We supply spraying equipment to farm contractors who treat small, steep or wet plots that a tractor can't enter.
We want a battery-powered spray quadcopter that one operator can carry, unfold and fly.

1. It carries 6 litres of spray liquid.
2. With a full load it hovers for 0.12 h (about 7 minutes) and lands with a fifth of its charge left.
3. Full thrust is at least 1.8 times the loaded weight, for gusts.
4. It puts out at least 2 litres a minute, over a strip at least 3.5 m wide when flown 1.5 m above the crop.
5. It takes the flat-fan tips that our customers stock, to ISO 8169: 15 mm flange, 12 mm body, 8 mm across flats.
6. Opened, it is no more than 1.6 m wide. Folded by hand, with everything aboard, it fits a space 1,000 x 750 x 500 mm.
7. Ready to fly but without liquid, it weighs no more than 12.5 kg.
8. Liquid and charge are renewed within a minute, without tools. Chemicals can be mixed and rinsed away from the aircraft. The filler takes a 60 mm spout.
9. It stands on stubble with 40 mm clear beneath it. A hard landing should damage only something that hand tools can replace.
10. It withstands rain, dust and its own spray. With the battery out, nothing is live.
11. We need 1,000 a year.
12. The maker has sheet metal, welding, machining, printing and assembly in house, and outside suppliers for castings, forgings, plastics, rubber, composites, textiles, electronics and coatings.

**Design reasoning**

**What has to be lifted**

Six litres weigh about 6 kg. I budget 9.8 kg for the aircraft with its battery, so it takes off at 15.8 kg, or 155 N. A sum piece by piece comes nearer 11 kg, so I size the rotors to hover at 16.7 kg: 164 N, or 41 N each.

The propeller sets the hover time. Four discs of 584 mm have 1.07 m² between them. For 164 N the ideal power is 164^1.5 / √(2 x 1.225 x 1.07) = 1.3 kW, and I estimate 2.07 kW at the battery after blade, motor and controller losses. With 450 mm propellers the same losses give about 2.7 kW, and the flight falls to 5.5 minutes. At 584 mm and a rotor spacing of 830 mm, the aircraft is 1,414 mm wide and neighbouring discs are 246 mm apart.

The battery follows: 2.07 kW x 0.12 h / 0.8 = 310 Wh. I take 12 cells, 44.4 V and 7 Ah. Six cells would double the current, which is already about 155 A at full thrust. The pack's 25C rating allows 175 A and its connector 180 A.

Each rotor needs an estimated 1.2 N m at 3,450 rpm to hover and 2.7 N m at 5,100 rpm for 90 N. A direct-drive outrunner rated at 1.6 N m, with a 3 N m peak, covers both, but full thrust is for short bursts only. At 180 rpm/V it gives 0.053 N m/A, so 2.7 N m draws 51 A from a 60 A controller. Two 6900 bearings carry a 10 mm shaft. A lip takes the thrust and a circlip the landings.

**A tank that lifts out**

Mixing away from the aircraft calls for a removable tank. Slung below the frame, it would have to be drawn out past the skids, in the 243 mm between deck and ground. So it drops in from above, through openings in both decks with 2 mm of play, and its shoulder stands on the upper deck. It sits within a few millimetres of the aircraft's middle, so trim changes little as it empties. The battery drops in behind it, and the pump in the nose partly balances that.

The tank is rotationally moulded HDPE, which suits a hollow body with a handle at 1,000 a year. Two leaf springs hold it down, and a self-closing coupling seals against a flat bellows seal, so the coupling doesn't have to locate the tank. The 74 mm mouth holds a basket strainer, and a 60 mm spout still enters.

The frame is two laser-cut decks of 2 mm 6061, 47 mm apart over the faces, joined by extruded rails and turned posts. A moulded tub would need ribs round the same large openings. Flat decks also let holes, nuts and outline change without a new tool.

**Arms that fold past their own wiring**

Arms that folded down would be 416 mm long from an axis only 266 mm above the ground. They fold rearward instead: the rear pair by 45°, then the front pair by 120°, outside them. With both blades of each propeller swung forward the aircraft is about 870 x 630 x 430 mm.

At full thrust the fold sees 90 N x 0.416 m = 37.5 N m, and the tube sees 33 N m where it leaves its root fitting, 47 mm out. A 30 x 27 mm carbon tube has a section modulus of 912 mm³, so that is 36 MPa. A single pivot bolt would run through the leads and the hose. I make the knuckle a fork, with a shoulder bolt in each cheek and 24 mm free between them. The bushes are 45 mm apart, so each takes about 830 N. The knuckle is sawn from an extruded teardrop and milled.

A sprung knob under the deck rises into one of two holes, for open and folded. Its play of 0.07 mm each way at 38 mm from the pivot becomes 0.8 mm at the rotor.

**Pods and spray**

A separate boom as wide as the rotor spacing, 830 mm, would need its own folds to fit the 750 mm transport width. I hang one nozzle under each motor, where the downwash carries the spray down. The hose runs inside the arm beside two 12 AWG power leads and a signal lead.

Each pod is two A380 die castings that clamp the tube. At 4,000 of each a year the dies are justified, and the metal cools the controller that is screwed against its roof. The ears touch at their outer heels, so the screws squeeze the tube without bending the shell.

Four 015 tips give 4 x 0.57 = 2.28 l/min at 2.76 bar. A bought diaphragm pump gives 3.5 l/min at 3.5 bar, with a bypass at 4.5 bar. Check valves that open at 0.7 bar stop dripping. The tip holders are turned and locked so that all four fans lie across the track, although the arms are splayed. A rubber sleeve lets each stem yield to a knock.

**Which piece bends first**

The skids are 20 x 1.5 mm 6061 tube. At 240 MPa the tube bears 90 N m, and the forged leg root's 16.8 mm spigot bears 112 N m, so the skid yields before the root. At each leg one M8 screw draws upper deck, post, lower deck and root together, which puts a landing's moment into both decks. Whether screw and decks outlast the skid has still to be worked out.

**Covers, boards and leads**

Hood, chin, cowl and tail are 2 to 2.5 mm ASA mouldings, which stand sunlight and let the satellite signal through. The pump box, socket base and board tray are glass-filled nylon. The battery hangs in a folded 5052 cage, in which a drained shroud surrounds the contact pins.

The power board is potted behind the tank, away from the spray line's joints. Each supply lead runs against its return, because the compass shares the airframe.

**Order of work**

Nuts, bushes, rails and hose fittings go on the lower deck first, then pump, hoses, cage and power board. The harness is laid before the upper deck closes. Skids, finished arms, avionics and shells follow. The tank goes in next, then each corner's nozzle and propeller, and the battery last. To change a skid, tank, battery, chin, hood and cowl come off and its two M8 screws are undone.

**Check against the brief**

- Payload, 6 litres: to be tested. A rough sum of the tank's inside gives about 6 litres to the brim, so there is little or no headroom; the volume must be taken from the model, and the shoulder raised if it falls short.
- Hover, 0.12 h: missed by estimate, and to be tested. The estimate just reaches it at 16.7 kg, with no margin beyond the reserve; at 17 kg, which the sum of the pieces points to, it falls just short, at about 0.117 h. The pack must grow to 8 Ah: about 0.3 kg heavier, it gives 355 Wh x 0.8 / 2.18 kW = 0.13 h at 17.3 kg, only 8% over on an estimated power, so the test must be flown with it; its case and cage may have to grow too.
- Thrust: 360 N is 2.3 times the budgeted weight and 2.12 times the weight at 17.3 kg, with the larger pack. It meets 1.8 by estimate; to be tested.
- Output: met, 2.28 l/min at the tips' rating against 2. For 2 l/min the tips need 2.1 bar, which leaves 1.4 bar of the pump's 3.5 for valves and hoses.
- Strip: to be tested. The 110° fans span about 5 m at 1.5 m height in still air, but the downwash will change that.
- ISO 8169 tips: met, the cap has 15.4, 12.2 and 8.2 mm for their 15, 12 and 8 mm.
- Width open: met, 1,414 mm of 1,600. Folded: met, about 870 x 630 x 430 mm in 1,000 x 750 x 500.
- Mass: not shown yet, 9.8 kg by budget and about 11 kg by the sum of the pieces, or 11.3 kg with the larger pack, of 12.5 kg allowed; to be weighed before release.
- Tank and battery change: no tools needed; the minute is to be tested. Filler: met, 64 mm inside the strainer for a 60 mm spout.
- Ground clearance: met, 45 mm under the drain cap against 40.
- Hard landing: to be tested. A full aircraft dropped 100 mm on hard ground may bend a skid, which hand tools replace.
- Weather and spray: to be tested. The controllers and power board are potted, but the motors are open: their windings need sealing and their bearings seals, neither of which is specified yet.
- Nothing live with the battery out: not shown yet. The pack is the only source, but the capacitors in the controllers and on the power board need a moment to discharge; that time must be worked out, and a bleed resistor added if it is too long.
- 1,000 a year: the processes suit it; tooling is not costed.
- Maker and suppliers: open for the extruded profiles of rails and knuckles and for the coiled lock springs, which are on neither list; the buyer must be asked for a source.

One hazard stays open: four rotors can't hold the aircraft level if one stops. One trade-off remains: the front arms fold only after the rear ones.

When a rotor stops, the flight controller must cut the other three at once. It can't see people or paths, so it must also hold every flight inside a boundary that the operator sets beforehand, as far from the operator and from paths as the aircraft can travel while it falls, which has to be worked out. Neither this nor the larger pack is in the model that follows, and it can't be released without both.

design.py (build123d, millimetres) builds the pieces and their assembly, and ends with product, the parts list, where each made piece names the folder of its shop programs. Its other words: bodies: what moves as one, the first standing still; joins: how the copies of a body hold; joints: a tree, each at 0 in the pose drawn; stops: copies that meet at the end of a range; springs: their two ends; cables: drawn only; order: each copy with the way it comes from, and how far; show: about six seconds of the product at work; bends: pressed aside as the other moves; carries: the load of its use; yearly: how many are made in a year; spec: the ratings, loads, sizes and flows of such a product; drives: what moves each axis; tools: tool points with their payload; balances: it walks, flies, swims or balances. Part 1 of 3:

FILE: design.py
"""A06 six-litre spray quadcopter. The nose points to -x; the aircraft's left is -y."""
import functools
import math
from bisect import bisect
from itertools import accumulate

from build123d import *

CUT, KEEP = Mode.SUBTRACT, Mode.INTERSECT
SIDES = (-1, 1)
CLEAR3, CLEAR4, PILOT = 3.4, 4.5, 2.5  # holes for M3, M4 and 2.9 thread-forming screws
PITCH = {3: 0.5, 4: 0.7, 5: 0.8, 6: 1, 8: 1.25}


def pairs(*spots):
    """Each spot on the left and on the right."""
    return [(x, s * y) for x, y in spots for s in SIDES]


def polar(r, *angles):
    return [(r * math.cos(math.radians(a)), r * math.sin(math.radians(a))) for a in angles]


def oblong(x0, x1, y0, y1, r=0):
    return [(x0, y0, r), (x1, y0, r), (x1, y1, r), (x0, y1, r)]


# Frame: two decks with a rail between them on each side
ARM_Z, FRAME_H, DECK_T = 266, 47, 2
BELLY, TOP = ARM_Z - FRAME_H / 2, ARM_Z + FRAME_H / 2
FLOOR, CEILING = BELLY + DECK_T, TOP - DECK_T
BAY_H = CEILING - FLOOR
RAIL_L = 175
HALF_W, RAIL_FLANGE, RAIL_LIP, RAIL_WEB = 118, 12, 4.5, 2.5
RAIL_SCREW_X, RAIL_SCREW_Y = (-58, -12, 12, 58), HALF_W - 7
POST_D, POSTS = 8, pairs((-152, 84), (-246, 44), (128, 96), (201, 79))

# Arms and their folding knuckles
ROTOR_X = ROTOR_Y = 415
PIVOT_X = 108
PIVOT_Y = 134
ARM_L = math.hypot(ROTOR_X - PIVOT_X, ROTOR_Y - PIVOT_Y)
SPLAY = math.degrees(math.atan2(ROTOR_Y - PIVOT_Y, ROTOR_X - PIVOT_X))
TUBE_D, TUBE_BORE, TUBE_START, TUBE_L = 30, 27, 5, 366
KNUCKLE_R, TONGUE_R, LOCK_AT, FORK_GAP = 20, 9, 38, 24
PIVOT_D, PIVOT_SINK, BUSH_SEAT, THRUST_T, STOP_AT, STOP_D, STOP_PLAY, PIN_PRESS, LEAD_BORE = 8, 1.8, 10, 1, 15, 7, 0.25, 0.02, 23
KEY_D, KEY_L, KEY_AT = 4, 6, 30  # a dowel clocks the tube at each end
KNUCKLE_H = BAY_H - 2 * THRUST_T
LOCK_D, LOCK_THREAD, LOCK_HOLE, LOCK_SLOT, LOCK_TRAVEL, EAR_R = 8, 5, 16, 9, 3.2, 53
LOCK_SPRING = dict(wire=0.8, outer=11, active_coils=2.5, free_length=13, fitted_length=8.2)  # 6.5 N locked, 11 N pulled
FRONT_FOLD, REAR_FOLD = 120, 45  # all four end up pointing rearward
OVERSWING = math.degrees(STOP_PLAY / STOP_AT)  # past each end, so that the lock and not the stop sets it
CORNERS = {"front left": (-1, -1), "front right": (-1, 1), "rear right": (1, 1), "rear left": (1, -1)}

# Motor pods, from the rotor's axis at the arm's height
POD_D, POD_H, POD_W, POD_L, POD_WALL = 70, 17, 38, 46, 2
CLAMP_END, CLAMP_D, CLAMP_GAP, CLAMP_RIB, COLLAR_D, EAR_H = 92, 33.6, 0.3, 1, 37, 6.5
CLAMP_SCREWS, POD_SCREWS, HEEL_Y = pairs((-56, 19.5), (-77, 19.5)), pairs((18.5, 19.3)), 22.5
TUBE_PIN_X, LAMP_SCREW_X, ELBOW_Z = -86, 30, -8.3
PHASES, PHASE_Y, PHASE_D, PHASE_Z = Pos(-3, 23.5) * Rot(0, 0, -50), (-5, 0, 5), 3.4, -5  # the motor's leads come down here in a row and turn along x into their plug
LENS_W, LENS_H, LENS_BACK = 28, 9, 39
ESC_L, ESC_W, ESC_Z, ESC_LUG_Z, ESC_SCREWS = 64, 31, (-1, POD_H - POD_WALL), (1, 3), polar(36, 0, 180)
LAMP_X, LAMP_HALF, LAMP_Z, LENS_TAB, LAMP_LEADS, LAMP_PLUG = (26, 43), 12.5, -11, 5, [(28.5, -6.6), (28.5, -10.2)], (-6, -11.5)

# Motors and propellers, from the pod's top
MOTOR_D, MOTOR_H, BASE_T = 70, 29, 4
BEARING_Z, BELL_Z, RING_Z, RING_TOP, RING_BORE, BELL_WINDOWS = (4, 16), 24, 3.6, 27, 67, 6
TOWER_D, TOWER_H, STATOR_D, STATOR_H, STATOR_Z = 26, 23, 62, 15, 6.5
SHAFT_D, BEARING_D, BEARING_W, SPIGOT_D, CIRCLIP_D = 10, 22, 6, 14, 23  # 6900 bearings and the groove of a DIN 472 ring
MOTOR_SCREWS, HUB_SCREWS = pairs((12, 24), (-18, 20.5)), polar(11.5, 45, 135, 225, 315)
PROP_D, BLADE_AT, ROOT_R, ROOT_T, HUB_T, PLATE_T, PLATE_W = 584, 24, 9.5, 8, 7, 3, 16
BUSH_D, BLADE_STOP, BLADE_STOP_D, WASHER_T, DISC_H = 8, 19, 4, 0.5, 0.65  # the disc spring sits at half its travel
PARKED = 45
# radius, leading edge, trailing edge, their heights above the root's middle, thickness, land
BLADE_ROWS = [(58, 9, -9, 0, 0, 6, 5), (76, 13, -16, 1.2, -4.5, 4.6, 2), (100, 20, -25, 2, -8.5, 4.2, 1.1), (130, 27, -30, 2, -11, 4, 0.9), (160, 29, -28, 2, -9.8, 3.6, 0.9), (190, 28, -26, 2, -7.6, 3.2, 0.9),
              (220, 26, -22, 2, -5.2, 2.8, 0.9), (250, 23, -17, 2, -3, 2.4, 0.9), (275, 16, -12, 2, -1, 1.9, 0.9), (PROP_D / 2, 5, -5, 2, 1.2, 1.3, 0.9)]
CAMBER = 0.07  # a propeller lifts 41 N at 3,450 rpm (1.2 N m) and 90 N at 5,100 rpm (2.7 N m)

# Nozzles
NOZZLE_X, MOUNT_H, SLEEVE_END, STEM_D, VALVE_Z, SOCKET_TOP, STUB_END = -4, 16, 187, 14, 126.5, 33.5, 11
MOUNT_SCREWS = polar(15.5, 0, 120, 240)
STEM_BORE, STEM_THREAD, RUN_OUT, SOCKET_FLOOR, SEAT_X, POPPET_LIFT = 9, 14, 2.4, 21.5, 9, 1.5  # from the valve's centre
OUTLET_Z, TIP_CAP_MOUTH, TIP_CAP_END, TIP_END = -10, -22, -44, -47
BAYONET_D, BAYONET_Z, NECK_END, TIP_SEAT = 18, (-28, -25), -34, -38
TIP_FLANGE, TIP_D, TIP_FLATS = 15, 12, 8  # a flat-fan tip to ISO 8169

# Skids
SKID_D, SKID_WALL, SKID_R, SKID_Z, LEG_X, LEG_SLOPE, KNEE_Z, HEEL_X = 20, 1.5, 45, 15, 89.5, 37.5, 122, -215
LEG_Y, SKID_LEAN, COLLAR_L, SPIGOT_L, LEG_BOLT_AT, ROOT_FLANGE_T, ROOT_DRAFT = 86, 30, 36, 38, 56, 5, 3
ROOT_FLANGE, ROOT_SCREW_X, ROOT_THREAD = [(-33, 0, 7), (8, -22.5, 7), (38, 0, 7), (8, 22.5, 7)], 13.5, 15
LEG_POST_D, LEG_POST_BORE, LEG_POST_PILOT, LEG_SCREW_L = 18, 8.4, 12, 60
FOOT_X, FOOT_L, FOOT_RIBS = (-168, 254), 26, 4

# Tank
TANK_FRONT, TANK_BACK, TANK_CHAMFER, SHOULDER_Z, SUMP_Z, DRAIN_Z = -62, 57, 22, 297, 65, 50
TANK_HALF, SHOULDER_HALF, TANK_WALL, TANK_PLAY = 74, 116, 3, 2
SHOULDER_KNEE, ARCH_X, ARCH_R = 336, -22, 500  # the crease along each flank arches like the top
SHOULDER_SLOPE = 26 / 70
TANK_X = (TANK_FRONT + TANK_BACK) / 2
TANK_FEET = ((-52, -23), (18, 47))
LITRE_MARKS = (141, 209, 314, 340, 364)
FILLER_TILT = 35
FILLER = Pos(77.5, 0, 384.5) * Rot(0, FILLER_TILT, 0)
FILLER_CAP_D, FILLER_CAP_H, FILLER_D, FILLER_H, DRAIN_D, DRAIN_CAP_D, DRAIN_CAP_H = 100, 17.5, 91, 13, 43, 51, 17
MOUTH_D, DRAIN_BORE, GASKET_T, CAP_WALL, CAP_PITCH, CAP_THREAD, CAP_PLAY = 74, 30, 2, 2.5, 4, 2.5, 0.5  # the threads overlap by 2
CAP_FLANK, CAP_GROOVE, THREAD_START, CAP_RELIEF, CAP_LEAD = 15, 1.4, 2.2, (11.2, 14.2), 1.8
VENT_STEM, VENT_HOLES = 4, polar(4.8, 0, 90, 180, 270)
DRAIN = Pos(TANK_X, 0, DRAIN_Z - GASKET_T - CAP_WALL + DRAIN_CAP_H) * Rot(180, 0, 0)
COUPLING, COUPLING_BOSS_D, COUPLING_THREAD, COUPLING_Z = (-37.5, -93), 20, 16, 269
CATCH_Z, CATCH_DEPTH, LATCH_T, LATCH_W, LATCH_SCREWS = 266, 1.2, 0.7, 28, pairs((18, 8))

# Shells: outlines from above (right half) and from the side, as x, y or z, corner radius
WALL, SEAM = 2, 282.5
NOSE_PLAN = [(-302, 34, 10), (-205, 92, 120), (-140, 114, 150), (-94, 116.5, 4), (-60, 100, 0)]  # widths
TAIL_PLAN = [(60, 100, 0), (94, 116, 4), (132, 114, 100), (208, 96, 30), (233, 58, 20)]  # widths
HOOD_BACK, COWL_FRONT = -77, 79
HOOD_ROWS = [(-312, 36, 287), (-290, 49, 303), (-262, 64, 322), (-230, 81, 339), (-195, 98, 355), (-160, 112, 367), (-130, 121, 374), (-100, 125, 378), (-65, 127, 380)]  # x, half width, crown
COWL_ROWS = [(65, 126, 380), (100, 123, 374), (130, 118, 361), (160, 112, 343), (190, 106, 322), (215, 101, 303), (245, 95, 289)]
LUG_T, HOOD_LUGS, COWL_LUGS = 2.5, pairs((-69, 62)), pairs((71, 62))
HOOD_BOSSES, CHIN_WELLS, COWL_WELLS, TAIL_WELLS = pairs((-262, 42)), [(-272, 0), *pairs((-203, 58))], pairs((206, 34)), pairs((216, 22))
ANTENNAS, ANTENNA_D, ANTENNA_L, TAIL_FLOOR = pairs((217, 48)), 10.5, 109, 230
CAMERA_Z, CAMERA_SCREWS = 274, pairs((-278, 6))

# Pump and plumbing
BOX_FRONT, BOX_BACK, BOX_FLOOR, PORT_Z, RISER_X = -264, -128, 168, 193, -90
BOX_HALF, PORT_Y, PUMP_Z, PUMP_FACE, DAMPER_H = 46, 14, 205, -132, 8
BOX_SCREWS, BOX_LUG_T, PUMP_SCREWS, PUMP_FOOT_T = pairs((-219, 50.5), (-166, 50.5)), 4, pairs((-216, 34), (-166, 34)), 4.5
HOSE_D, HOSE_BORE, BARB_D, ARM_HOSE_D, WET_Z, MANIFOLD_Z = 11, 8, 8.3, 8, 253, 279
MANIFOLD_X, MANIFOLD_OUT, MANIFOLD_SCREWS = (-112, -67), (-90, -75), pairs((-102, 11))
COUPLING_SCREWS, METER_X, SENSOR_Y = [(COUPLING[0] + 13, COUPLING[1] + s * 5) for s in SIDES], (-146, -100), (-58, -42)
METER_SCREWS = [(sum(METER_X) / 2, PORT_Y + s * 14) for s in SIDES]

# Battery and its cage
BATTERY_FRONT, BATTERY_BACK, BATTERY_Z, BATTERY_TOP, GRIP_TOP = 122, 184, 147, 319, 364
CAGE_FRONT, CAGE_BACK, CAGE_Z = 117, 196, 104
BATTERY_HALF, CAGE_HALF, CAGE_T, CAGE_FLANGE, CAGE_HOLE = 70, 73.5, 1.5, 15, 11
CAGE_ROWS, CAGE_ROW_H = (114, 149, 181, 212), 24
CAGE_X = (CAGE_FRONT + CAGE_BACK) / 2
SIDE_SCREWS = pairs((140, CAGE_HALF - CAGE_T + CAGE_HOLE), (180, CAGE_HALF - CAGE_T + CAGE_HOLE))
END_SCREW_Y, BASE_SCREW_IN, BASE_SCREW_Y, SOCKET_X = 44, 18, 54, 163
POLES, POLE_D, CONTACT_D, MAIN_LEAD_Z = pairs((SOCKET_X, 9)), 8, 11, 122
SHROUD, SHROUD_H, CATCH_TRAVEL = oblong(-10, 10, -21, 21, 2), 11, 4
HOOK_ROOM, HOOK_H = 1.2, 8.8  # between the catch's hook and the upper deck, for the scatter of cage and base; the hook with its ramp
HOOK_Z = CEILING - HOOK_ROOM
END_SCREWS = pairs((CAGE_FRONT + CAGE_T - CAGE_HOLE, END_SCREW_Y), (CAGE_BACK - CAGE_T + CAGE_HOLE, END_SCREW_Y))
BASE_SCREWS, SOCKET_SCREWS = pairs((CAGE_FRONT + BASE_SCREW_IN, BASE_SCREW_Y), (CAGE_BACK - BASE_SCREW_IN, BASE_SCREW_Y)), pairs((SOCKET_X, 27))

# Electronics, all. The power board lies behind the tank, away from the spray line's joints and 330 mm from the compass in the nose.
TRAY_PLAN, TRAY_H, TRAY_SCREWS = oblong(61, 113, -34, 34, 4), 13, pairs((86.5, 35.5))
BOARD_INSET, BOARD_T, BOARD_Z, BOARD_PEGS, RESIN_T = 3.2, 1.6, FLOOR + 5, [(69, 0), *pairs((92.5, 16.5))], 5
BOARD_TOP = BOARD_Z + BOARD_T
FRONT_PLUGS, REAR_PLUGS, AUX_PLUGS, CAPACITORS = pairs((73.5, 25)), pairs((99.5, 25)), pairs((67.5, 11)), pairs((102.5, 9))
MAIN_PADS, MAIN_HOLE, MAIN_LEAD_D = pairs((83, 9)), 4.8, 6.5
XT60, XT30 = (7.2, 4.5), (5, 1.8)  # pitch and holes of the plugs' pins
PLUG_W, PLUG_H, PLUG_L, AUX_H = 18, 11, 36, 17
CONTROLLER_AT, POWER_MODULE_AT, SATELLITE_AT, RECEIVER_AT = (-141, 0), (-198, 50), (-236, 0), (212, 0)
UPPER_GROMMETS, LOWER_GROMMET, GROMMET_D = pairs((-140, 48)), (-248, 0), 16


# ---- Features that many pieces share

def outline(points, inset=0, z=0):
    """A closed wire through corners (x, y) or (x, y, radius), moved inward by inset."""
    spots = [Vector(p[0], p[1], z) for p in points]
    hand = math.copysign(1, sum(a.cross(b).Z for a, b in zip(spots, spots[1:] + spots[:1])))
    corners = []
    for k, (p, spot) in enumerate(zip(points, spots)):
        come, go = (spot - spots[k - 1]).normalized(), (spots[(k + 1) % len(spots)] - spot).normalized()
        turn = math.atan2(come.cross(go).Z, come.dot(go))
        tip = spot + Vector(0, 0, hand).cross(come + go) * (inset / (1 + math.cos(turn)))
        r = max(p[2] - inset * math.copysign(1, turn * hand), 0.4) if len(p) > 2 and p[2] else 0
        run = r * math.tan(abs(turn) / 2)
        corners.append((tip - come * run, tip + (go - come).normalized() * (r / math.cos(turn / 2) - r) if r else None, tip + go * run))
    edges = []
    for (a, middle, b), following in zip(corners, corners[1:] + corners[:1]):
        edges += [Edge.make_three_point_arc(a, middle, b)] if middle is not None else []
        edges += [Edge.make_line(b, following[0])] if (following[0] - b).length > 1e-6 else []
    return Wire(edges)


def both(half):
    """A whole outline from its right half."""
    return [*half, *[(p[0], -p[1], *p[2:]) for p in reversed(half) if p[1]]]


def tangent(degrees):
    return math.tan(math.radians(degrees))


def prism(points, z0, z1, inset=0, draft=0):
    """An outline raised from z0 to z1; with draft it narrows on the way."""
    if not draft:
        return Solid.extrude(Face(outline(points, inset, z0)), (0, 0, z1 - z0))
    return Solid.make_loft([outline(points, inset, z0), outline(points, inset + abs(z1 - z0) * tangent(draft), z1)], ruled=True)


def across(points, inset=0, half=200):
    """A side outline (x, z) drawn through from -half to half."""
    return Solid.extrude(Plane.XZ.offset(half) * Face(outline(points, inset)), (0, 2 * half, 0))


def block(x0, x1, y0, y1, z0, z1):
    return Solid.make_box(x1 - x0, y1 - y0, z1 - z0, Plane((x0, y0, z0)))


def rod(d, start, end, draft=0):
    """A round bar from one point to another; with draft it narrows on the way."""
    start, way = Vector(start), Vector(end) - Vector(start)
    place = Plane(start, z_dir=way)
    return Solid.make_cone(d / 2, d / 2 - way.length * tangent(draft), way.length, place) if draft else Solid.make_cylinder(d / 2, way.length, place)


def pins(d, z0, z1, spots=((0, 0),), draft=0):
    return [rod(d, (x, y, z0), (x, y, z1), draft) for x, y in spots]


def contour(points):
    """A half section (radius, z), to be revolved."""
    return Plane.XZ * Face(outline(points))


def hexagon(flats, z0, z1):
    return prism(polar(flats / math.sqrt(3), *range(0, 360, 60)), z0, z1)


def tapped(d, z0, z1, spots=((0, 0),), pitch=None):
    """Holes that are drilled three pitches deeper than the thread from z0 to z1."""
    pitch, way = pitch or PITCH[d], math.copysign(1, z1 - z0)
    return pins(d, z0, z1, spots) + pins(d - pitch, z1, z1 + way * 3 * pitch, spots)


def pilots(z0, z1, spots):
    """Cored holes for thread-forming screws."""
    return pins(PILOT, z0, z1, spots, 0.6)


def course(points, radius):
    """Straights joined by bends: (point, direction) at both ends and where each bend starts and stops."""
    spots = [Vector(p) for p in points]
    ways = [(b - a).normalized() for a, b in zip(spots, spots[1:])]
    stations = [(spots[0], ways[0])]
    for spot, come, go in zip(spots[1:], ways, ways[1:]):
        run = radius * tangent(come.get_angle(go) / 2)
        stations += [(spot - come * run, come), (spot + go * run, go)]
    return stations + [(spots[-1], ways[-1])]


def centre_line(points, radius):
    stations = course(points, radius)
    return Wire([Edge.make_tangent_arc(a, way, b) if k % 2 else Edge.make_line(a, b) for k, ((a, way), (b, _)) in enumerate(zip(stations, stations[1:])) if (b - a).length > 1e-3])


def bent_tube(d, bore, points, radius):
    start = Plane(Vector(points[0]), z_dir=Vector(points[1]) - Vector(points[0]))
    with BuildPart() as tube:
        with BuildSketch(start):
            Circle(d / 2)
            Circle(bore / 2, mode=CUT)
        sweep(path=centre_line(points, radius))
    return tube.part


def turned(points):
    with BuildPart() as piece:
        revolve(contour(points), Axis.Z)
    return piece.part


def sleeve(d, bore, length):
    return turned(oblong(bore / 2, d / 2, 0, length))


def eased(rows, count):
    """Rows at even steps, on curves that pass through the given ones and never overshoot them."""
    steps = [b[0] - a[0] for a, b in zip(rows, rows[1:])]
    rates = [[(v - u) / h for u, v in zip(a, b)] for a, b, h in zip(rows, rows[1:], steps)]
    slopes = [rates[0], *([2 * p * q / (p + q) if p * q > 0 else 0 for p, q in zip(a, b)] for a, b in zip(rates, rates[1:])), rates[-1]]
    out = []
    for i in range(count):
        x = rows[0][0] + i * sum(steps) / (count - 1)
        k = min(bisect([r[0] for r in rows], x) - 1, len(steps) - 1)
        t, h = (x - rows[k][0]) / steps[k], steps[k]
        out.append([(1 + 2 * t) * (1 - t) ** 2 * a + t * (1 - t) ** 2 * h * p + t * t * (3 - 2 * t) * b + t * t * (t - 1) * h * q for a, b, p, q in zip(rows[k], rows[k + 1], slopes[k], slopes[k + 1])])
    return out


def vault(rows, fullness, lean, inset):
    """A smooth arched body over the seam through rows (x, half width, crown)."""
    rows, base, wires = eased(rows, 14), SEAM - 8, []
    for k, (x, half, crown) in enumerate(rows):
        a, b = rows[max(k - 1, 0)], rows[min(k + 1, len(rows) - 1)]
        half, crown = (size - inset * math.hypot(1, (b[i] - a[i]) / (b[0] - a[0])) for i, size in ((1, half), (2, crown)))
        high, turns = crown - base, [i * math.pi / 400 for i in range(401)]
        rise = [math.sin(t) ** (2 / fullness) if 0 < i < 400 else 0 for i, t in enumerate(turns)]
        fine = [Vector(x, (half - tangent(lean) * high * r) * math.copysign(abs(math.cos(t)) ** (2 / fullness), math.cos(t)), base + high * r) for t, r in zip(turns, rise)]
        run = [0, *accumulate((q - p).length for p, q in zip(fine, fine[1:]))]
        marks = [(bisect(run, s := run[-1] * i / 16) - 1, s) for i in range(1, 16)]
        points = [fine[0], *(fine[i] + (fine[i + 1] - fine[i]) * ((s - run[i]) / (run[i + 1] - run[i])) for i, s in marks), fine[-1]]
        wires.append(Wire([Edge.make_spline(points, parameters=list(range(17))), Edge.make_line(points[-1], points[0])]))
    return Solid.make_loft(wires)


# ---- Shells. Each form is the outer body; with an inset it is the room inside.

HOOD_SIDE = [(-320, 250), (HOOD_BACK + 1, 250), (HOOD_BACK - 0.5, 331.5, 10), (-175, 391), (-320, 391)]
COWL_SIDE = [(COWL_FRONT - 1, 250), (250, 250), (250, 271), (201, 302, 4), (197, 301, 3), (116, 338, 3), (115, 364, 3), (105, 364, 3), (COWL_FRONT, 312, 8)]
CHIN_SIDE = [(-311, 310), (-286.5, 235, 5), (-240, 208, 8), (-140, 208), (-140, 310)]
TAIL_SIDE = [(100, 310), (100, 238.5), (199, 238.5, 3), (201, TAIL_FLOOR, 3), (224, TAIL_FLOOR, 4), (240, 246), (240, 310)]
CHIN_PANELS = ([(-281, 268), (-276, 237), (-239, 216), (-202, 268)], [(-226, 222), (-191, 215), (-183, 239), (-212, 240)])
CHEEKS = ((-255, 62, 31, 3), (-205, 91, 26, 1.5))  # at each panel: a point of the rim, the sweep of the wall, the bevel's run for each mm of depth
CHIN_LEAN, TAIL_LEAN, CHIN_WALL = 13, 2, 2.5


@functools.cache
def hood_form(inset=0):
    low = SEAM - bool(inset)
    return vault(HOOD_ROWS, 3.2, 12, inset) & across(HOOD_SIDE, inset) & prism(both(NOSE_PLAN), low, 400, inset, 1.5)


@functools.cache
def cowl_form(inset=0):
    low = SEAM - bool(inset)
    return vault(COWL_ROWS, 4, 12, inset) & across(COWL_SIDE, inset) & prism(both(TAIL_PLAN), low, 400, inset, 1.5)


def chin_form(inset=0):
    high = SEAM + bool(inset)
    return prism(both([(-305, 32, 10), *NOSE_PLAN[1:]]), high, 200, inset - (high - SEAM) * tangent(CHIN_LEAN), CHIN_LEAN) & across(CHIN_SIDE, inset)


def tail_form(inset=0):
    return prism(both(TAIL_PLAN), SEAM + bool(inset), 220, inset, TAIL_LEAN) & across(TAIL_SIDE, inset)


def wells(spots, seat, mouth):
    """Screw wells that reach from a seat on a deck out to a shell's face: their cups, and the room for screw and driver."""
    way = math.copysign(1, mouth - seat)
    return pins(10.5, seat, mouth, spots, -1.5), pins(7, seat + way * WALL, mouth + way, spots, -1.5) + pins(CLEAR3, seat - way, seat + way * 3, spots)


def lugs(spots, wall_x):
    return [prism(oblong(*sorted((wall_x, x + math.copysign(5, x - wall_x))), y - 6, y + 6, 2), TOP, TOP + LUG_T) for x, y in spots]


HOOD_NOTCH = across([(-159, SEAM - 1), (-152, TOP, 4), (0, TOP), (0, SEAM - 1)])
COWL_NOTCH = across([(0, SEAM - 1), (0, TOP), (135, TOP, 4), (141, SEAM - 1)])
CHIN_CUT = across([(-160, SEAM + 2), (-174, 250), (-190, 206), (-50, 206), (-50, SEAM + 2)])
TAIL_CUT = across([(50, SEAM + 2), (141, SEAM + 2), (165, 237), (50, 237)])
CAMERA_NOTCH = Rot(0, 0, 90) * across([(-8.5, SEAM + 2), (-7.5, CAMERA_Z - 7.5, 6), (7.5, CAMERA_Z - 7.5, 6), (8.5, SEAM + 2)], half=320) & block(-320, -285, -20, 20, 200, 300)
BOX_PLAN = both([(BOX_FRONT, 22, 4), (-238, BOX_HALF, 4), (BOX_BACK, BOX_HALF, 5)])
CHIN_OPENING = prism(BOX_PLAN, 200, 236, -1.7, 1)
COWL_OPENING = prism(both([(60, 42, 6), (119.5, 42, 1), (119.5, BATTERY_HALF + 2.5, 5), (BATTERY_BACK + 3, BATTERY_HALF + 2.5, 5)]), TOP + 11, 380, 0, -0.6)  # battery and filler neck
TAIL_OPENING = prism(oblong(100, 204, -89, 89, 3), 220, 243, -0.4, 1)


def make_hood():
    with BuildPart() as hood:
        add(hood_form())
        add(hood_form(WALL).cut(*pins(6, TOP, 340, HOOD_BOSSES, -1)), mode=CUT)
        add(HOOD_NOTCH, mode=CUT)
        add(lugs(HOOD_LUGS, HOOD_BACK - 1))
        add(pins(CLEAR3, TOP, TOP + LUG_T, HOOD_LUGS) + pilots(TOP, TOP + 17, HOOD_BOSSES), mode=CUT)
    return hood.part


def make_cowl():
    cups, bores = wells(COWL_WELLS, TOP, 310)
    with BuildPart() as cowl:
        add(cowl_form())
        add(cowl_form(WALL).cut(*cups), mode=CUT)
        add([COWL_NOTCH, COWL_OPENING], mode=CUT)
        add(lugs(COWL_LUGS, COWL_FRONT + 1))
        add(pins(CLEAR3, TOP, TOP + LUG_T, COWL_LUGS) + bores, mode=CUT)
    return cowl.part


def chin_panels(depth=1.2):
    """Two sunk panels with bevelled rims on each cheek."""
    panels = []
    for shape, (x, y, swept, run) in zip(CHIN_PANELS, CHEEKS):
        outward = Vector(-math.sin(math.radians(swept)), math.cos(math.radians(swept)), -tangent(CHIN_LEAN)).normalized()

        def rim(sunk):
            origin = Vector(x, y, SEAM) - outward * sunk
            flat = Plane.XZ * outline(shape, run * sunk)
            return Wire.make_polygon([p + Vector(0, (origin - p).dot(outward) / outward.Y) for p in (edge @ 0 for edge in flat.order_edges())])
        panels.append(Solid.make_loft([rim(-1.5), rim(3)], ruled=True).cut(chin_form(depth)))
    return panels + [panel.mirror(Plane.XZ) for panel in panels]


def make_chin():
    cups, bores = wells(CHIN_WELLS, BELLY, 200)
    with BuildPart() as chin:
        add(chin_form())
        add(chin_panels(), mode=CUT)
        add(chin_form(CHIN_WALL).cut(*cups), mode=CUT)
        add([CHIN_CUT, CAMERA_NOTCH, CHIN_OPENING, *bores], mode=CUT)
    return chin.part


def make_tail():
    cups, bores = wells(TAIL_WELLS, BELLY, 220)
    with BuildPart() as tail:
        add(tail_form())
        add(tail_form(WALL).cut(*cups), mode=CUT)
        add([TAIL_CUT, TAIL_OPENING, *bores], mode=CUT)
        add(pins(6.5, TAIL_FLOOR, TAIL_FLOOR + WALL, ANTENNAS), mode=CUT)  # SMA bulkheads
    return tail.part


def box_form(inset=0):
    floor = [(-280, 260), (-280, 193), (-250, BOX_FLOOR, 3), (-133, BOX_FLOOR, 3), (-118, 183), (-118, 260)]
    return prism(BOX_PLAN, BELLY + bool(inset), 160, inset, 1) & across(floor, inset)


BOX_SLOT = Pos(BOX_BACK - 2, 0) * Rot(0, 0, 90) * across([(y, z, r) for z, y, r in both([(BELLY + 1, PORT_Y + 9, 0), (PORT_Z - 8, PORT_Y + 8, 7)])], half=3.5)  # the box comes off past the hoses


def make_pump_box():
    with BuildPart() as box:
        add(box_form())
        add([prism(oblong(x - 1.4, x + 1.4, -BOX_HALF - 2.5, BOX_HALF + 2.5), BELLY, BOX_FLOOR + 2, 0, 0.6) for x in (-156, -148, -140)])  # ribs round the pump head
        add([prism(oblong(x - 5, x + 5, -y - 4.5, y + 4.5, 4), BELLY, BELLY - BOX_LUG_T, 0, 1) for x, y in BOX_SCREWS if y > 0])  # screw lugs
        add([box_form(WALL), *pins(CLEAR3 + 0.1, BELLY, BELLY - BOX_LUG_T, BOX_SCREWS, 0.7)], mode=CUT)
        add(BOX_SLOT, mode=CUT)
        add(pins(4, BOX_FLOOR, BOX_FLOOR + WALL, [(x, y) for x in (-240, -228, -216) for y in (-16, 0, 16)]), mode=CUT)  # drains and air for the motor
    return box.part


# ---- Tank

def creases(solid):
    """Each sharp edge, with the normals of its two faces."""
    faces = {}
    for face in solid.faces():
        for edge in face.edges():
            faces.setdefault(edge, []).append(face.normal_at(edge @ 0.5))
    return [(edge, *normals) for edge, normals in faces.items() if len(normals) == 2 and normals[0].get_angle(normals[1]) > 3]


def softened(solid, r):
    """All sharp edges rounded."""
    return solid.fillet(r, [edge for edge, *_ in creases(solid)])


def valleys(solid):
    return [edge for edge, a, b in creases(solid) if solid.is_inside(edge @ 0.5 + (a - b).normalized() * 0.05)]


TANK_PLAN = both([(TANK_FRONT, TANK_HALF - TANK_CHAMFER, 7), (TANK_FRONT + TANK_CHAMFER, TANK_HALF, 7), (TANK_BACK - TANK_CHAMFER, TANK_HALF, 7), (TANK_BACK, TANK_HALF - TANK_CHAMFER, 7)])


def tank_flanks(inset):
    end = both([(270, SHOULDER_HALF), (SHOULDER_KNEE, SHOULDER_HALF, 25), (400, SHOULDER_HALF - (400 - SHOULDER_KNEE) * SHOULDER_SLOPE)])
    section, axis = Plane((ARCH_X, 0, 0), x_dir=(0, 0, 1), z_dir=(1, 0, 0)) * Face(outline(end, inset)), Axis((ARCH_X, 0, SHOULDER_KNEE - ARCH_R), (0, 1, 0))
    return Solid.revolve(section.rotate(axis, -20), 40, axis)


def flank_y(x, z):
    return TANK_HALF if z < TOP else SHOULDER_HALF - max(math.hypot(x - ARCH_X, z - SHOULDER_KNEE + ARCH_R) - ARCH_R, 0) * SHOULDER_SLOPE


def tank_shoulder(inset):
    feet = [p for a, b in TANK_FEET for p in ((a - 2.5, SHOULDER_Z, 2.5), (a + 1, TOP, 5.5), (b - 1, TOP, 5.5), (b + 2.5, SHOULDER_Z, 2.5))]
    side = [(-75, SHOULDER_Z, 6), *feet, (77, SHOULDER_Z, 6), (77, 312, 8), (103, 365, 6), (ARCH_X, 388, ARCH_R), (-144, 373.7, 5.5), (-75, 332, 6)]
    plan = both([(-160, 50), (-85, 127), (60, 152), (130, 52)])
    return softened((across(side, inset) & tank_flanks(inset) & prism(plan, 280, 400, inset)).solid(), 2 if inset else 4.5)


def tank_body(inset):
    sump = [(TANK_FRONT - 1, 315), (TANK_FRONT - 1, 110), (-52, 74, 6), (-26, SUMP_Z, 30), (22, SUMP_Z, 30), (TANK_BACK + 6, 75), (TANK_BACK + 6, 315)]
    return softened((prism(TANK_PLAN, 50, 320, inset) & across(sump, inset)).solid(), 4 - inset)


def tank_handle(inset):
    outer = [(-162, 340), (-79, 428, 14), (22, 428, 16), (33.5, 407.5, 3), (56, 391.5), (71, 340)]
    grip = [(-87, 330), (-87, 385, 8), (-71, 413.5, 8), (9, 413.5, 8), (21.5, 330)]
    with BuildPart() as handle:
        add(across(outer, inset, 14 - inset))
        add(across(grip, -inset), mode=CUT)
        fillet([e for e in handle.edges() if abs(abs(e.center().Y) - 14 + inset) < 0.01 and e.center().Z > 360], 5 - inset)
        add(across([(-131, 450), (-131, 368), (-110, 356), (80, 356), (80, 450)], inset), mode=KEEP)
    return handle.part


@functools.cache
def tank_form(inset=0):
    """Inside, the melt rounds each junction by the wall's thickness."""
    r = FILLER_D / 2 - CAP_THREAD - inset
    neck = FILLER * turned([(0, inset - 50), (r, inset - 50), (r, FILLER_H - inset, 1.2), (0, FILLER_H - inset)])
    spout = pins(DRAIN_D - 2 * (CAP_THREAD + inset), DRAIN_Z + inset, 80, [(TANK_X, 0)])
    with BuildPart() as tank:
        add(tank_shoulder(inset))
        for solids in ([neck], [tank_handle(inset), tank_body(inset), *spout]):
            add(solids)
            if inset:
                fillet(valleys(tank.solid()), 1.05 * inset)
        add([rod(12 + 2 * inset, (-60, s * (TANK_HALF + 6 - CATCH_DEPTH), CATCH_Z + 1), (60, s * (TANK_HALF + 6 - CATCH_DEPTH), CATCH_Z + 1)) for s in SIDES], mode=CUT)  # the latches bear on these grooves' lower flanks
    return tank.part


def tank_marks(depth=0.5):
    """The litre marks, and a sunk panel over the drain on each side."""
    panels = across(oblong(TANK_X - 13, TANK_X + 13, 60, 105, 5)).cut(block(-60, 60, depth - TANK_HALF, TANK_HALF - depth, 0, TOP))
    return [*panels.solids(), *[rod(3, *[(x, s * (flank_y(x, z) + 1.5 - depth), z) for x in (-15, 10)]) for z in LITRE_MARKS for s in SIDES]]


def ridge(root, crest, halves, width=1.24):
    """A coarse trapezoidal thread between two radii, in half turns"""
    half, flare = width / 2, abs(crest - root) * tangent(CAP_FLANK)
    section = contour([(root, -half - flare), (crest + 0.01, -half), (crest - 0.01, half), (root, half + flare)])
    piece = Solid.sweep(section, Edge.make_helix(CAP_PITCH, CAP_PITCH / 2, crest), is_frenet=True)
    return [Pos(0, 0, THREAD_START + k * CAP_PITCH / 2) * Rot(0, 0, 90 + 180 * k) * piece for k in halves]


@functools.cache
def tank_outside():
    with BuildPart() as tank:
        add(tank_form())
        add([neck * half for neck, d in ((FILLER, FILLER_D), (DRAIN, DRAIN_D)) for half in ridge(d / 2 - CAP_THREAD - 0.2, d / 2, range(4))])
        add(tank_marks(), mode=CUT)
    return tank.part


def make_tank():
    with BuildPart() as tank:
        add(tank_outside())
        add(tank_form(TANK_WALL), mode=CUT)
        add([FILLER * rod(MOUTH_D, (0, 0, FILLER_H - 4), (0, 0, FILLER_H + 1)), *pins(COUPLING_BOSS_D, TOP - 1, TOP + 4, [COUPLING]), *pins(DRAIN_BORE, DRAIN_Z, DRAIN_Z + 4, [(TANK_X, 0)])], mode=CUT)
    return tank.part


def ribbed_cap(d, thread, height, ribs, rib_w):
    """A cap as it is moulded, its mouth at z = 0."""
    bore = thread / 2 + CAP_PLAY
    skirt = bore + CAP_WALL - 0.3
    with BuildPart() as cap:
        revolve(contour([(0, 0), (skirt + 0.3, 0), (skirt, height, 2), (0, height)]), Axis.Z)
        with PolarLocations(0, ribs):
            add(prism(oblong(skirt - 1, d / 2, -rib_w / 2, rib_w / 2, 0.8), 0, height - 2, 0, 1))
        add(pins(2 * (bore - CAP_THREAD), 0, height - CAP_WALL, draft=0.6), mode=CUT)
    return cap.part


def threaded_cap(blank, thread):
    """The thread is chamfered at both ends and runs out in a relief."""
    bore, (start, end) = thread / 2 + CAP_PLAY, CAP_RELIEF
    clear = bore - CAP_THREAD - 0.3
    with BuildPart() as cap:
        add(blank)
        revolve(contour([(0, 0), (bore + 0.1, 0), (clear, CAP_LEAD), (clear, start - CAP_LEAD), (bore + 0.1, start), (bore + 0.1, end), (0, end)]), Axis.Z, mode=CUT)
        add([Pos(0, 0, 0.2) * half for half in ridge(clear - 0.1, bore, range(-2, 5), CAP_GROOVE)], mode=CUT)
    return cap.part


def filler_cap_blank():
    with BuildPart() as cap:
        add(ribbed_cap(FILLER_CAP_D, FILLER_D, FILLER_CAP_H, 36, 3.5))
        revolve(contour([(FILLER_D / 2 + 1, 0), (FILLER_CAP_D / 2 + 0.2, 0), (FILLER_CAP_D / 2 + 0.2, 2), (FILLER_D / 2 + 1, 2)]), Axis.Z)
        add(pins(VENT_STEM, 0, FILLER_CAP_H) + pins(2, 0, FILLER_CAP_H, VENT_HOLES), mode=CUT)  # air comes in under the umbrella valve
    return cap.part


def drain_cap_blank():
    return ribbed_cap(DRAIN_CAP_D, DRAIN_D, DRAIN_CAP_H, 24, 3)


def make_filler_cap():
    return threaded_cap(filler_cap_blank(), FILLER_D)


def make_drain_cap():
    return threaded_cap(drain_cap_blank(), DRAIN_D)


# ---- Skids

def skid_spot(x, z):
    """A point of the right skid's centre line."""
    return Vector(x, LEG_Y + (BELLY - z) * tangent(SKID_LEAN), z)


def leg_spot(end, z):
    return skid_spot(end * (LEG_X + (BELLY - z) / tangent(LEG_SLOPE)), z)


LEG_WAY = (leg_spot(1, 0) - leg_spot(1, BELLY)).normalized()
LEG_DROP, LEG_TURN = math.degrees(math.asin(-LEG_WAY.Z)), math.degrees(math.atan2(LEG_WAY.Y, LEG_WAY.X))
LEG_AXIS = Rot(0, 90 + LEG_DROP, 0)


def leg_place(end, side):
    """A leg root's place: its top face under the deck, x level and pointing the way the leg leans."""
    return Pos(end * LEG_X, side * LEG_Y, BELLY) * Rot(0, 0, side * (90 - end * (90 - LEG_TURN)))


def skid_points(side):
    top = BELLY + COLLAR_L * LEG_WAY.Z
    return [(p.X, side * p.Y, p.Z) for p in (leg_spot(-1, top), leg_spot(-1, KNEE_Z), skid_spot(HEEL_X, SKID_Z), leg_spot(1, SKID_Z), leg_spot(1, top))]


def make_skid(side):
    with BuildPart() as skid:
        add(bent_tube(SKID_D, SKID_D - 2 * SKID_WALL, skid_points(side), SKID_R))
        add([leg_place(end, side) * LEG_AXIS * rod(4.1, (0, -12, LEG_BOLT_AT), (0, 12, LEG_BOLT_AT)) for end in SIDES], mode=CUT)
    return skid.part


def make_foot():
    pitch, r = FOOT_L / FOOT_RIBS, SKID_D / 2
    ribs = [p for k in range(FOOT_RIBS) for p in ((r + 2.5, k * pitch + 0.8), (SKID_Z, k * pitch + 2, 0.8), (SKID_Z, (k + 1) * pitch - 2, 0.8), (r + 2.5, (k + 1) * pitch - 0.8))]
    return turned([(r - 0.5, 0), (r + 2.5, 0), *ribs, (r + 2.5, FOOT_L), (r - 0.5, FOOT_L)])


# ---- Propeller

def blade_stations():
    return [(r - BLADE_AT, *rest) for r, *rest in eased(BLADE_ROWS, 21)]


def blade_skin(way, x, lead, trail, z_lead, z_trail, thick, land):
    """Points of a section's upper (way 1) or lower face, or of its camber line (0)."""
    shares = (0, 0.05, 0.15, 0.33, 0.55, 0.8, 1)
    fullness = (0, 0.45, 0.82, 1, 0.84, 0.43, 0)
    camber = CAMBER * (lead - trail) * (1 - land / thick)
    return [Vector(x, lead + (trail - lead) * s, z_lead + (z_trail - z_lead) * s + camber * 4 * s * (1 - s) + way * (land + (thick - land) * f) / 2) for s, f in zip(shares, fullness)]


def blade_section(*row):
    """A cambered aerofoil, thickest at a third of its chord, with a land at each edge."""
    upper, lower = blade_skin(1, *row), blade_skin(-1, *row)
    return Wire([Edge.make_spline(upper, parameters=list(range(7))), Edge.make_line(upper[-1], lower[-1]), Edge.make_spline(lower[::-1], parameters=list(range(7))), Edge.make_line(lower[0], upper[0])])


@functools.cache
def make_blade(hand):
    """hand 1 turns anticlockwise, -1 clockwise; the pivot is the origin."""
    r, half, *_, thick, _ = BLADE_ROWS[0]
    shank = r - BLADE_AT
    with BuildPart() as blade:
        add(block(0, shank, -half, half, -thick / 2, thick / 2))
        add([prism(oblong(2, shank - 4, -6, 6, 3), s * thick / 2, s * 1.6, 0, 10) for s in SIDES], mode=CUT)
        add([eye for s in SIDES for eye in pins(2 * ROOT_R, 0, s * ROOT_T / 2, draft=1)])  # 1,700 N at full speed makes 54 MPa at the hole's edge
        add(Solid.make_loft([blade_section(*row) for row in blade_stations()]))
        add(pins(BUSH_D + 0.1, -ROOT_T, ROOT_T), mode=CUT)
        if hand < 0:
            mirror(about=Plane.XZ, mode=Mode.REPLACE)
    return blade.part


# ---- Frame

def arm_place(sx, sy):
    """An arm's place: its pivot at the arm's height, x along the tube."""
    return Pos(sx * PIVOT_X, sy * PIVOT_Y, ARM_Z) * Rot(0, 0, math.degrees(math.atan2(sy * (ROTOR_Y - PIVOT_Y), sx * (ROTOR_X - PIVOT_X))))


def spot(place, x=0, y=0, z=0):
    return tuple((place * Pos(x, y, z)).position)


ARMS = [arm_place(*corner) for corner in CORNERS.values()]
LEGS = [leg_place(end, side) for side in SIDES for end in SIDES]
LATCHES = [Pos(TANK_X, s * TANK_HALF, TOP) * Rot(0, 0, 90 * s) for s in SIDES]
FOLDS = [-sy * (FRONT_FOLD if sx < 0 else REAR_FOLD) for sx, sy in CORNERS.values()]
PIVOTS = [spot(arm)[:2] for arm in ARMS]
LOCKS = [spot(arm * Rot(0, 0, a), LOCK_AT)[:2] for arm, fold in zip(ARMS, FOLDS) for a in (0, fold)]  # open and folded
RAIL_SCREWS = pairs(*[(x, RAIL_SCREW_Y) for x in RAIL_SCREW_X])
LEG_SCREWS = [spot(leg, ROOT_SCREW_X)[:2] for leg in LEGS]
LATCH_HOLES = [spot(latch, *p)[:2] for latch in LATCHES for p in LATCH_SCREWS]
LOWER_NUTS, UPPER_NUTS = SIDE_SCREWS + END_SCREWS + CHIN_WELLS + TAIL_WELLS + BOX_SCREWS + PUMP_SCREWS, LATCH_HOLES + HOOD_LUGS + COWL_LUGS + COWL_WELLS
RISERS, CLINCH_D = pairs((RISER_X, PORT_Y)), 4.2
BATTERY_OPENING = oblong(BATTERY_FRONT - 0.4, BATTERY_BACK + 1, -BATTERY_HALF - 1, BATTERY_HALF + 1, 3)


def lock_ear(sx):
    """The corners of the sector under a right arm's lock."""
    start = 90 - sx * (90 - SPLAY) + 20
    span = (FRONT_FOLD if sx < 0 else REAR_FOLD) + 40
    steps = math.ceil(span / 45)
    corners = [*polar(EAR_R, start), *polar(EAR_R / math.cos(math.radians(span / steps / 2)), *[start - span * (n + 0.5) / steps for n in range(steps)]), *polar(EAR_R, start - span)]
    return [(sx * PIVOT_X + x, PIVOT_Y + y, 6 if n in (0, steps + 1) else 34) for n, (x, y) in enumerate(corners)]


def lower_deck_blank():
    """As it leaves the laser."""
    plan = [(-280, 14, 6), (-248, 50, 15), (-205, 74, 30), (-150, 94, 20), (-138, 108, 10), *lock_ear(-1), (-55, HALF_W, 5), (80, HALF_W, 4), (88, 146, 16), *lock_ear(1), (156, 90, 8), (206, 87, 6), (211, 66, 4), (211, 36, 3), (225, 28, 4)]
    with BuildPart() as deck:
        add(prism(both(plan), BELLY, FLOOR))
        add([prism(TANK_PLAN, BELLY, FLOOR, -TANK_PLAY), prism(BATTERY_OPENING, BELLY, FLOOR), prism(oblong(CAGE_FRONT, 130, -17, 17, 2), BELLY, FLOOR)], mode=CUT)
        add([prism(oblong(68, 96, -26, 26, 8), BELLY, FLOOR), *[prism(oblong(-10, 58, *sorted((s * 83, s * 99)), 7), BELLY, FLOOR) for s in SIDES]], mode=CUT)
        for arm, fold in zip(ARMS, FOLDS):  # slots for the stop pin and the lock's screw
            for r, width in ((-STOP_AT, STOP_D + 2 * STOP_PLAY), (LOCK_AT, LOCK_SLOT)):
                with BuildSketch(Plane.XY.offset(BELLY)):
                    SlotArc(Edge.make_three_point_arc(*[spot(arm * Rot(0, 0, a), r)[:2] for a in (0, fold / 2, fold)]), width)
                extrude(amount=DECK_T, mode=CUT)
        for d, spots in ((CLEAR3, RAIL_SCREWS + POSTS + COUPLING_SCREWS + METER_SCREWS + TRAY_SCREWS), (10.3, RISERS), (GROMMET_D, [LOWER_GROMMET])):
            add(pins(d, BELLY, FLOOR, spots), mode=CUT)
    return deck.part


def make_lower_deck():
    with BuildPart() as deck:
        add(lower_deck_blank())
        for d, spots in ((BUSH_SEAT, PIVOTS), (LOCK_HOLE, LOCKS), (LEG_POST_PILOT, LEG_SCREWS), (CLINCH_D, LOWER_NUTS)):
            add(pins(d, BELLY, FLOOR, spots), mode=CUT)
    return deck.part


def make_upper_deck():
    ear = [(127, 150, 16), (90, 150, 16), (84, HALF_W, 4)]
    plan = [(-288, 30, 6), (-205, 84, 60), (-149, 101, 3), (-146, 114, 3), (-129, 117, 4), *[(-x, y, r) for x, y, r in ear], *ear[::-1], (129, 106, 3), (203, 89, 15), (213, 60, 8)]
    with BuildPart() as deck:
        add(prism(both(plan), CEILING, TOP))
        add([prism(TANK_PLAN, CEILING, TOP, -TANK_PLAY), prism(BATTERY_OPENING, CEILING, TOP)], mode=CUT)
        add([latch * prism(oblong(-3, 6.5, -LATCH_W / 2 - 1, LATCH_W / 2 + 1, 1), -DECK_T, 0) for latch in LATCHES], mode=CUT)
        add([prism(oblong(86, 112, -66, 66, 8), CEILING, TOP), prism(oblong(-206, -177, -26, 26, 6), CEILING, TOP), *[prism(oblong(-122, -88, *sorted((s * 34, s * 72)), 8), CEILING, TOP) for s in SIDES]], mode=CUT)
        for d, spots in ((BUSH_SEAT, PIVOTS), (CLEAR3, RAIL_SCREWS + POSTS + HOOD_BOSSES + MANIFOLD_SCREWS + CAMERA_SCREWS), (CLINCH_D, UPPER_NUTS), (LEG_POST_PILOT, LEG_SCREWS),
                         (GROMMET_D, UPPER_GROMMETS)):
            add(pins(d, CEILING, TOP, spots), mode=CUT)
        add(prism(oblong(COUPLING[0] - 14.5, COUPLING[0] + 14.5, COUPLING[1] - 14.5, 0, 14), CEILING, TOP), mode=CUT)  # for the tank's outlet
    return deck.part


RAIL_SECTION = both([(-RAIL_WEB, BAY_H / 2 - RAIL_LIP, 1), (-RAIL_FLANGE, BAY_H / 2 - RAIL_LIP, 0.5), (-RAIL_FLANGE, BAY_H / 2, 0.5), (0, BAY_H / 2, 0.5)])


def make_rail():
    with BuildPart() as rail:
        extrude(Plane.YZ * Face(outline(RAIL_SECTION)), RAIL_L / 2, both=True)
        add(pins(3, -BAY_H / 2, BAY_H / 2, [(x, RAIL_SCREW_Y - HALF_W) for x in RAIL_SCREW_X]), mode=CUT)
    return rail.part


def make_post():
    with BuildPart() as post:
        Cylinder(POST_D / 2, BAY_H, align=(Align.CENTER, Align.CENTER, Align.MIN))
        chamfer(post.edges().filter_by(GeomType.CIRCLE), 0.3)
        add(tapped(3, 0, 8) + tapped(3, BAY_H, BAY_H - 8), mode=CUT)
    return post.part


POST_END = [(LEG_POST_PILOT / 2 - 0.5, -1.8), (LEG_POST_PILOT / 2 - 0.08, -1.38), (LEG_POST_PILOT / 2 - 0.08, 0), (LEG_POST_D / 2, 0)]


def make_leg_post():
    """It is piloted in both decks. One M8 screw draws upper deck, post, lower deck and leg root together, so that the leg's moment goes into the planes of both decks."""
    end = [(LEG_POST_BORE / 2, POST_END[0][1]), *POST_END]
    return turned(end + [(r, BAY_H - z) for r, z in reversed(end)])

def knuckle_outline():
    flank = 90 - math.degrees(math.asin((KNUCKLE_R - TONGUE_R) / LOCK_AT))
    barrel, tip = polar(KNUCKLE_R, flank, 180, -flank), [(LOCK_AT + x, y) for x, y in polar(TONGUE_R, -flank, 0, flank)]
    return Wire([Edge.make_three_point_arc(*barrel), Edge.make_line(barrel[-1], tip[0]), Edge.make_three_point_arc(*tip), Edge.make_line(tip[-1], barrel[0])])


def make_knuckle():
    """A fork behind the tube's seat. Each cheek takes a pivot bolt of its own, so that hose and leads pass freely through the fold's axis."""
    half = KNUCKLE_H / 2
    with BuildPart() as knuckle:
        extrude(Face(knuckle_outline()), half, both=True)
        add([rod(TUBE_D + 0.1, (TUBE_START, 0, 0), (60, 0, 0)), rod(LEAD_BORE, (0, 0, 0), (TUBE_START, 0, 0)), block(-30, 0, -30, 30, -FORK_GAP / 2, FORK_GAP / 2)], mode=CUT)
        add(pins(6, -half, half) + [seat for s in SIDES for seat in pins(PIVOT_D, s * half, s * (half - PIVOT_SINK))], mode=CUT)
        add(pins(4, -half, 0, [(-STOP_AT, 0)]) + pins(LOCK_THREAD, -half, 0, [(LOCK_AT, 0)]) + pins(KEY_D - PIN_PRESS, 0, half, [(KEY_AT, 0)]), mode=CUT)
    return knuckle.part


LOCK_TOP, LOCK_SEAT, LOCK_NECK = DECK_T + THRUST_T, -1, 3.8
LOCK_HEAD = LOCK_SEAT - LOCK_SPRING["fitted_length"]
LOCK_PROFILE = [(0, LOCK_HEAD - 2.6), (6.1, LOCK_HEAD - 2.6), (6.5, LOCK_HEAD - 2.2), (6.5, LOCK_HEAD), (LOCK_D / 2 - 0.03, LOCK_HEAD), (LOCK_D / 2 - 0.03, LOCK_TOP), (LOCK_NECK / 2, LOCK_TOP), (LOCK_NECK / 2, LOCK_TOP + 1.6),
                (LOCK_THREAD / 2, LOCK_TOP + 1.6), (LOCK_THREAD / 2, LOCK_TOP + 4.5), (LOCK_THREAD / 2 - 0.5, LOCK_TOP + 5), (0, LOCK_TOP + 5)]
LOCK_KEY, LOCK_KEY_L = 4, 3.5
KNOB_OUTSIDE = [(LOCK_HOLE / 2 - 0.75, 2.7), (LOCK_HOLE / 2 - 0.04, 2), (LOCK_HOLE / 2 - 0.04, 0), (9.5, 0), (9.5, -6.5), (12, -7), (12, -9), (11.5, -9.5)]
KNOB_INSIDE = [(6.75, -9.5), (6.75, LOCK_HEAD + LOCK_TRAVEL), (5.75, LOCK_HEAD + LOCK_TRAVEL), (5.75, LOCK_SEAT), (LOCK_D / 2, LOCK_SEAT), (LOCK_D / 2, 2.7)]


def make_lock_screw():
    """It stays tight in the knuckle's tongue."""
    with BuildPart() as screw:
        revolve(contour(LOCK_PROFILE), Axis.Z)
        add(hexagon(LOCK_KEY, LOCK_PROFILE[0][1], LOCK_PROFILE[0][1] + LOCK_KEY_L), mode=CUT)
    return screw.part


def make_lock_knob():
    return turned(KNOB_OUTSIDE + KNOB_INSIDE)


def make_lock_spring():
    return sleeve(LOCK_SPRING["outer"], LOCK_SPRING["outer"] - 2 * LOCK_SPRING["wire"], LOCK_SPRING["fitted_length"])


SPIGOT_R, SPIGOT_FILLET, SPIGOT_LEAD, SHOULDER_AT, SPIGOT_END = 8.4, 1, 1.2, COLLAR_L - 0.8, COLLAR_L + SPIGOT_L


def root_flange(top, rise=0):
    """It thickens toward the dies' parting."""
    side = ROOT_FLANGE[3][1]
    draft = side * tangent(ROOT_DRAFT)
    section = [(-side, top), (0, top + rise * draft), (side, top), (side, -ROOT_FLANGE_T), (0, -ROOT_FLANGE_T - draft), (-side, -ROOT_FLANGE_T)]
    return prism(ROOT_FLANGE, -10, 10) & Solid.extrude(Plane.YZ.offset(-50) * Face(outline(section if rise else section[:1] + section[2:])), (100, 0, 0))


def leg_root_body(end):
    """A flange under the deck with a collar, whose end is given as a half section."""
    with BuildPart() as root:
        add(LEG_AXIS * Rot(0, 0, 90) * turned([(0, -20), (SKID_D / 2, -20), *end]))
        split(bisect_by=Plane.XY.offset(-1), keep=Keep.BOTTOM)
        add(root_flange(0))
        fillet([edge for edge in valleys(root.solid()) if edge.center().Z > -2 * ROOT_FLANGE_T], 1.5)
    return root.part


def make_leg_root():
    """Its spigot, bears 112 N m: more than the skid's tube, which bends first."""
    with BuildPart() as root:
        add(leg_root_body([(SKID_D / 2, SHOULDER_AT), (SPIGOT_R, SHOULDER_AT, SPIGOT_FILLET), (SPIGOT_R, SPIGOT_END - SPIGOT_LEAD), (SPIGOT_R - SPIGOT_LEAD, SPIGOT_END), (0, SPIGOT_END)]))
        add(pins(8, 0, -ROOT_THREAD, [(ROOT_SCREW_X, 0)]) + pins(6.8, 0, -ROOT_THREAD - 2, [(ROOT_SCREW_X, 0)]) + [LEG_AXIS * rod(4.1, (0, -12, LEG_BOLT_AT), (0, 12, LEG_BOLT_AT))], mode=CUT)
    return root.part


# ---- Sheet pieces, each folded along a centre line (u, z)

def strip(line, t, r):
    """The section of a sheet of thickness t with inside radius r."""
    spots = [Vector(*p) for p in line]
    ways = [(b - a).normalized() for a, b in zip(spots, spots[1:])]
    sides = []
    for hand in SIDES:
        side = []
        for p, come, go in zip(spots, ways[:1] + ways, ways + ways[-1:]):
            corner, turn = p + Vector(0, 0, hand).cross(come + go) * (t / 2 / (1 + come.dot(go))), come.cross(go).Z * hand
            side.append((corner.X, corner.Y, 0 if abs(turn) < 1e-6 else r if turn > 0 else r + t))
        sides.append(side)
    return sides[0] + sides[1][::-1]


SLING_MID, END_MID = CAGE_HALF - CAGE_T / 2, CAGE_T / 2
SLING_LINE = [(-CAGE_HALF + CAGE_T - CAGE_FLANGE, BELLY - END_MID), (-SLING_MID, BELLY - END_MID), (-SLING_MID, CAGE_Z + END_MID), (SLING_MID, CAGE_Z + END_MID), (SLING_MID, BELLY - END_MID), (CAGE_HALF - CAGE_T + CAGE_FLANGE, BELLY - END_MID)]
END_LINE = [(CAGE_T - CAGE_FLANGE, BELLY - END_MID), (END_MID, BELLY - END_MID), (END_MID, CAGE_Z + CAGE_T + END_MID), (BASE_SCREW_IN + 5, CAGE_Z + CAGE_T + END_MID)]
END_HALF = CAGE_HALF - 2 * CAGE_T - 2.5
LATCH_NOSE = CATCH_Z - TOP
LATCH_LINE = [(26, LATCH_T / 2), (3.2, LATCH_T / 2), (3.2, LATCH_NOSE + 7), (-1.9, LATCH_NOSE), (3.2, LATCH_NOSE - 7)]
LATCH_R = 3


def lattice(u0, u1):
    """Rows of two windows with a slanted bar between them."""
    middle = (u0 + u1) / 2
    return [window for z in CAGE_ROWS for top in [min(z + CAGE_ROW_H, BELLY - 9)] for window in ([(u0, z, 2), (middle + 1, z, 2), (middle - 13, top, 2), (u0, top, 2)], [(middle + 11, z, 2), (u1, z, 2), (u1, top, 2), (middle - 3, top, 2)])]


def make_cage():
    with BuildPart() as cage:
        extrude(Plane.YZ.offset(CAGE_X) * Face(outline(strip(SLING_LINE, CAGE_T, CAGE_T))), (CAGE_BACK - CAGE_FRONT) / 2, both=True)
        add([across(window) for window in lattice(CAGE_FRONT + 7, CAGE_BACK - 7)], mode=CUT)
        add(pins(CLEAR3, BELLY - CAGE_T, BELLY, SIDE_SCREWS) + pins(CLEAR3, CAGE_Z, CAGE_Z + CAGE_T, BASE_SCREWS), mode=CUT)
        add(prism(oblong(CAGE_FRONT + 24, CAGE_BACK - 24, -56, 56, 6), CAGE_Z, CAGE_Z + CAGE_T), mode=CUT)
    return cage.part


def make_cage_end():
    """Front and back of the cage."""
    with BuildPart() as end:
        add(across(strip(END_LINE, CAGE_T, CAGE_T), half=END_HALF))
        for window in lattice(-END_HALF + 7, -4) + lattice(4, END_HALF - 7):
            if window[0][1] > BATTERY_Z:
                extrude(Plane.YZ * Face(outline(window)), 3, both=True, mode=CUT)
        add(pins(CLEAR3, BELLY - CAGE_T, BELLY, pairs((CAGE_T - CAGE_HOLE, END_SCREW_Y))) + pins(CLEAR3, CAGE_Z, CAGE_Z + 4, pairs((BASE_SCREW_IN, BASE_SCREW_Y))), mode=CUT)
    return end.part


def make_latch():
    """A leaf spring whose nose presses into a groove of the tank, and holds it down with 25 N."""
    with BuildPart() as latch:
        add(across(strip(LATCH_LINE, LATCH_T, LATCH_R), half=LATCH_W / 2))
        add(pins(CLEAR3, 0, LATCH_T, LATCH_SCREWS), mode=CUT)
    return latch.part


GUIDE_T, GUIDE_H, GUIDE_HALF = 3, 6, 18.5


def make_tank_guide():
    """It stands between the tank's feet and clamps the latch. Its ramp, catches a tank that comes 6 mm aside."""
    with BuildPart() as guide:
        add(Solid.extrude(Plane.YZ * Face(outline(both([(0, GUIDE_HALF), (GUIDE_H, GUIDE_HALF - 2.5)]))).moved(Rot(0, 0, 90)), (40, 0, 0)))
        add(across([(1, 0), (32, 0), (31.8, GUIDE_H), (GUIDE_H, GUIDE_H), (1.1, 1)]), mode=KEEP)
        add([prism(oblong(8, 40, 4 - GUIDE_HALF, GUIDE_HALF - 4, 2), GUIDE_H, GUIDE_T, 0, 2), *pins(CLEAR3, 0, GUIDE_T, LATCH_SCREWS)], mode=CUT)
    return guide.part


BASE_Z, SOCKET_Z = CAGE_Z + 2 * CAGE_T, BATTERY_Z - 11


def socket_base_form(inset=0):
    return prism(oblong(CAGE_FRONT + 3.5, CAGE_BACK - 3.5, -68, 68, 5), BASE_Z - bool(inset), BATTERY_Z - inset, inset, 1)


BASE_SLOT = prism(oblong(110, 132, -16, 16, 3), BASE_Z - 1, BATTERY_Z + 1, 0, -1)
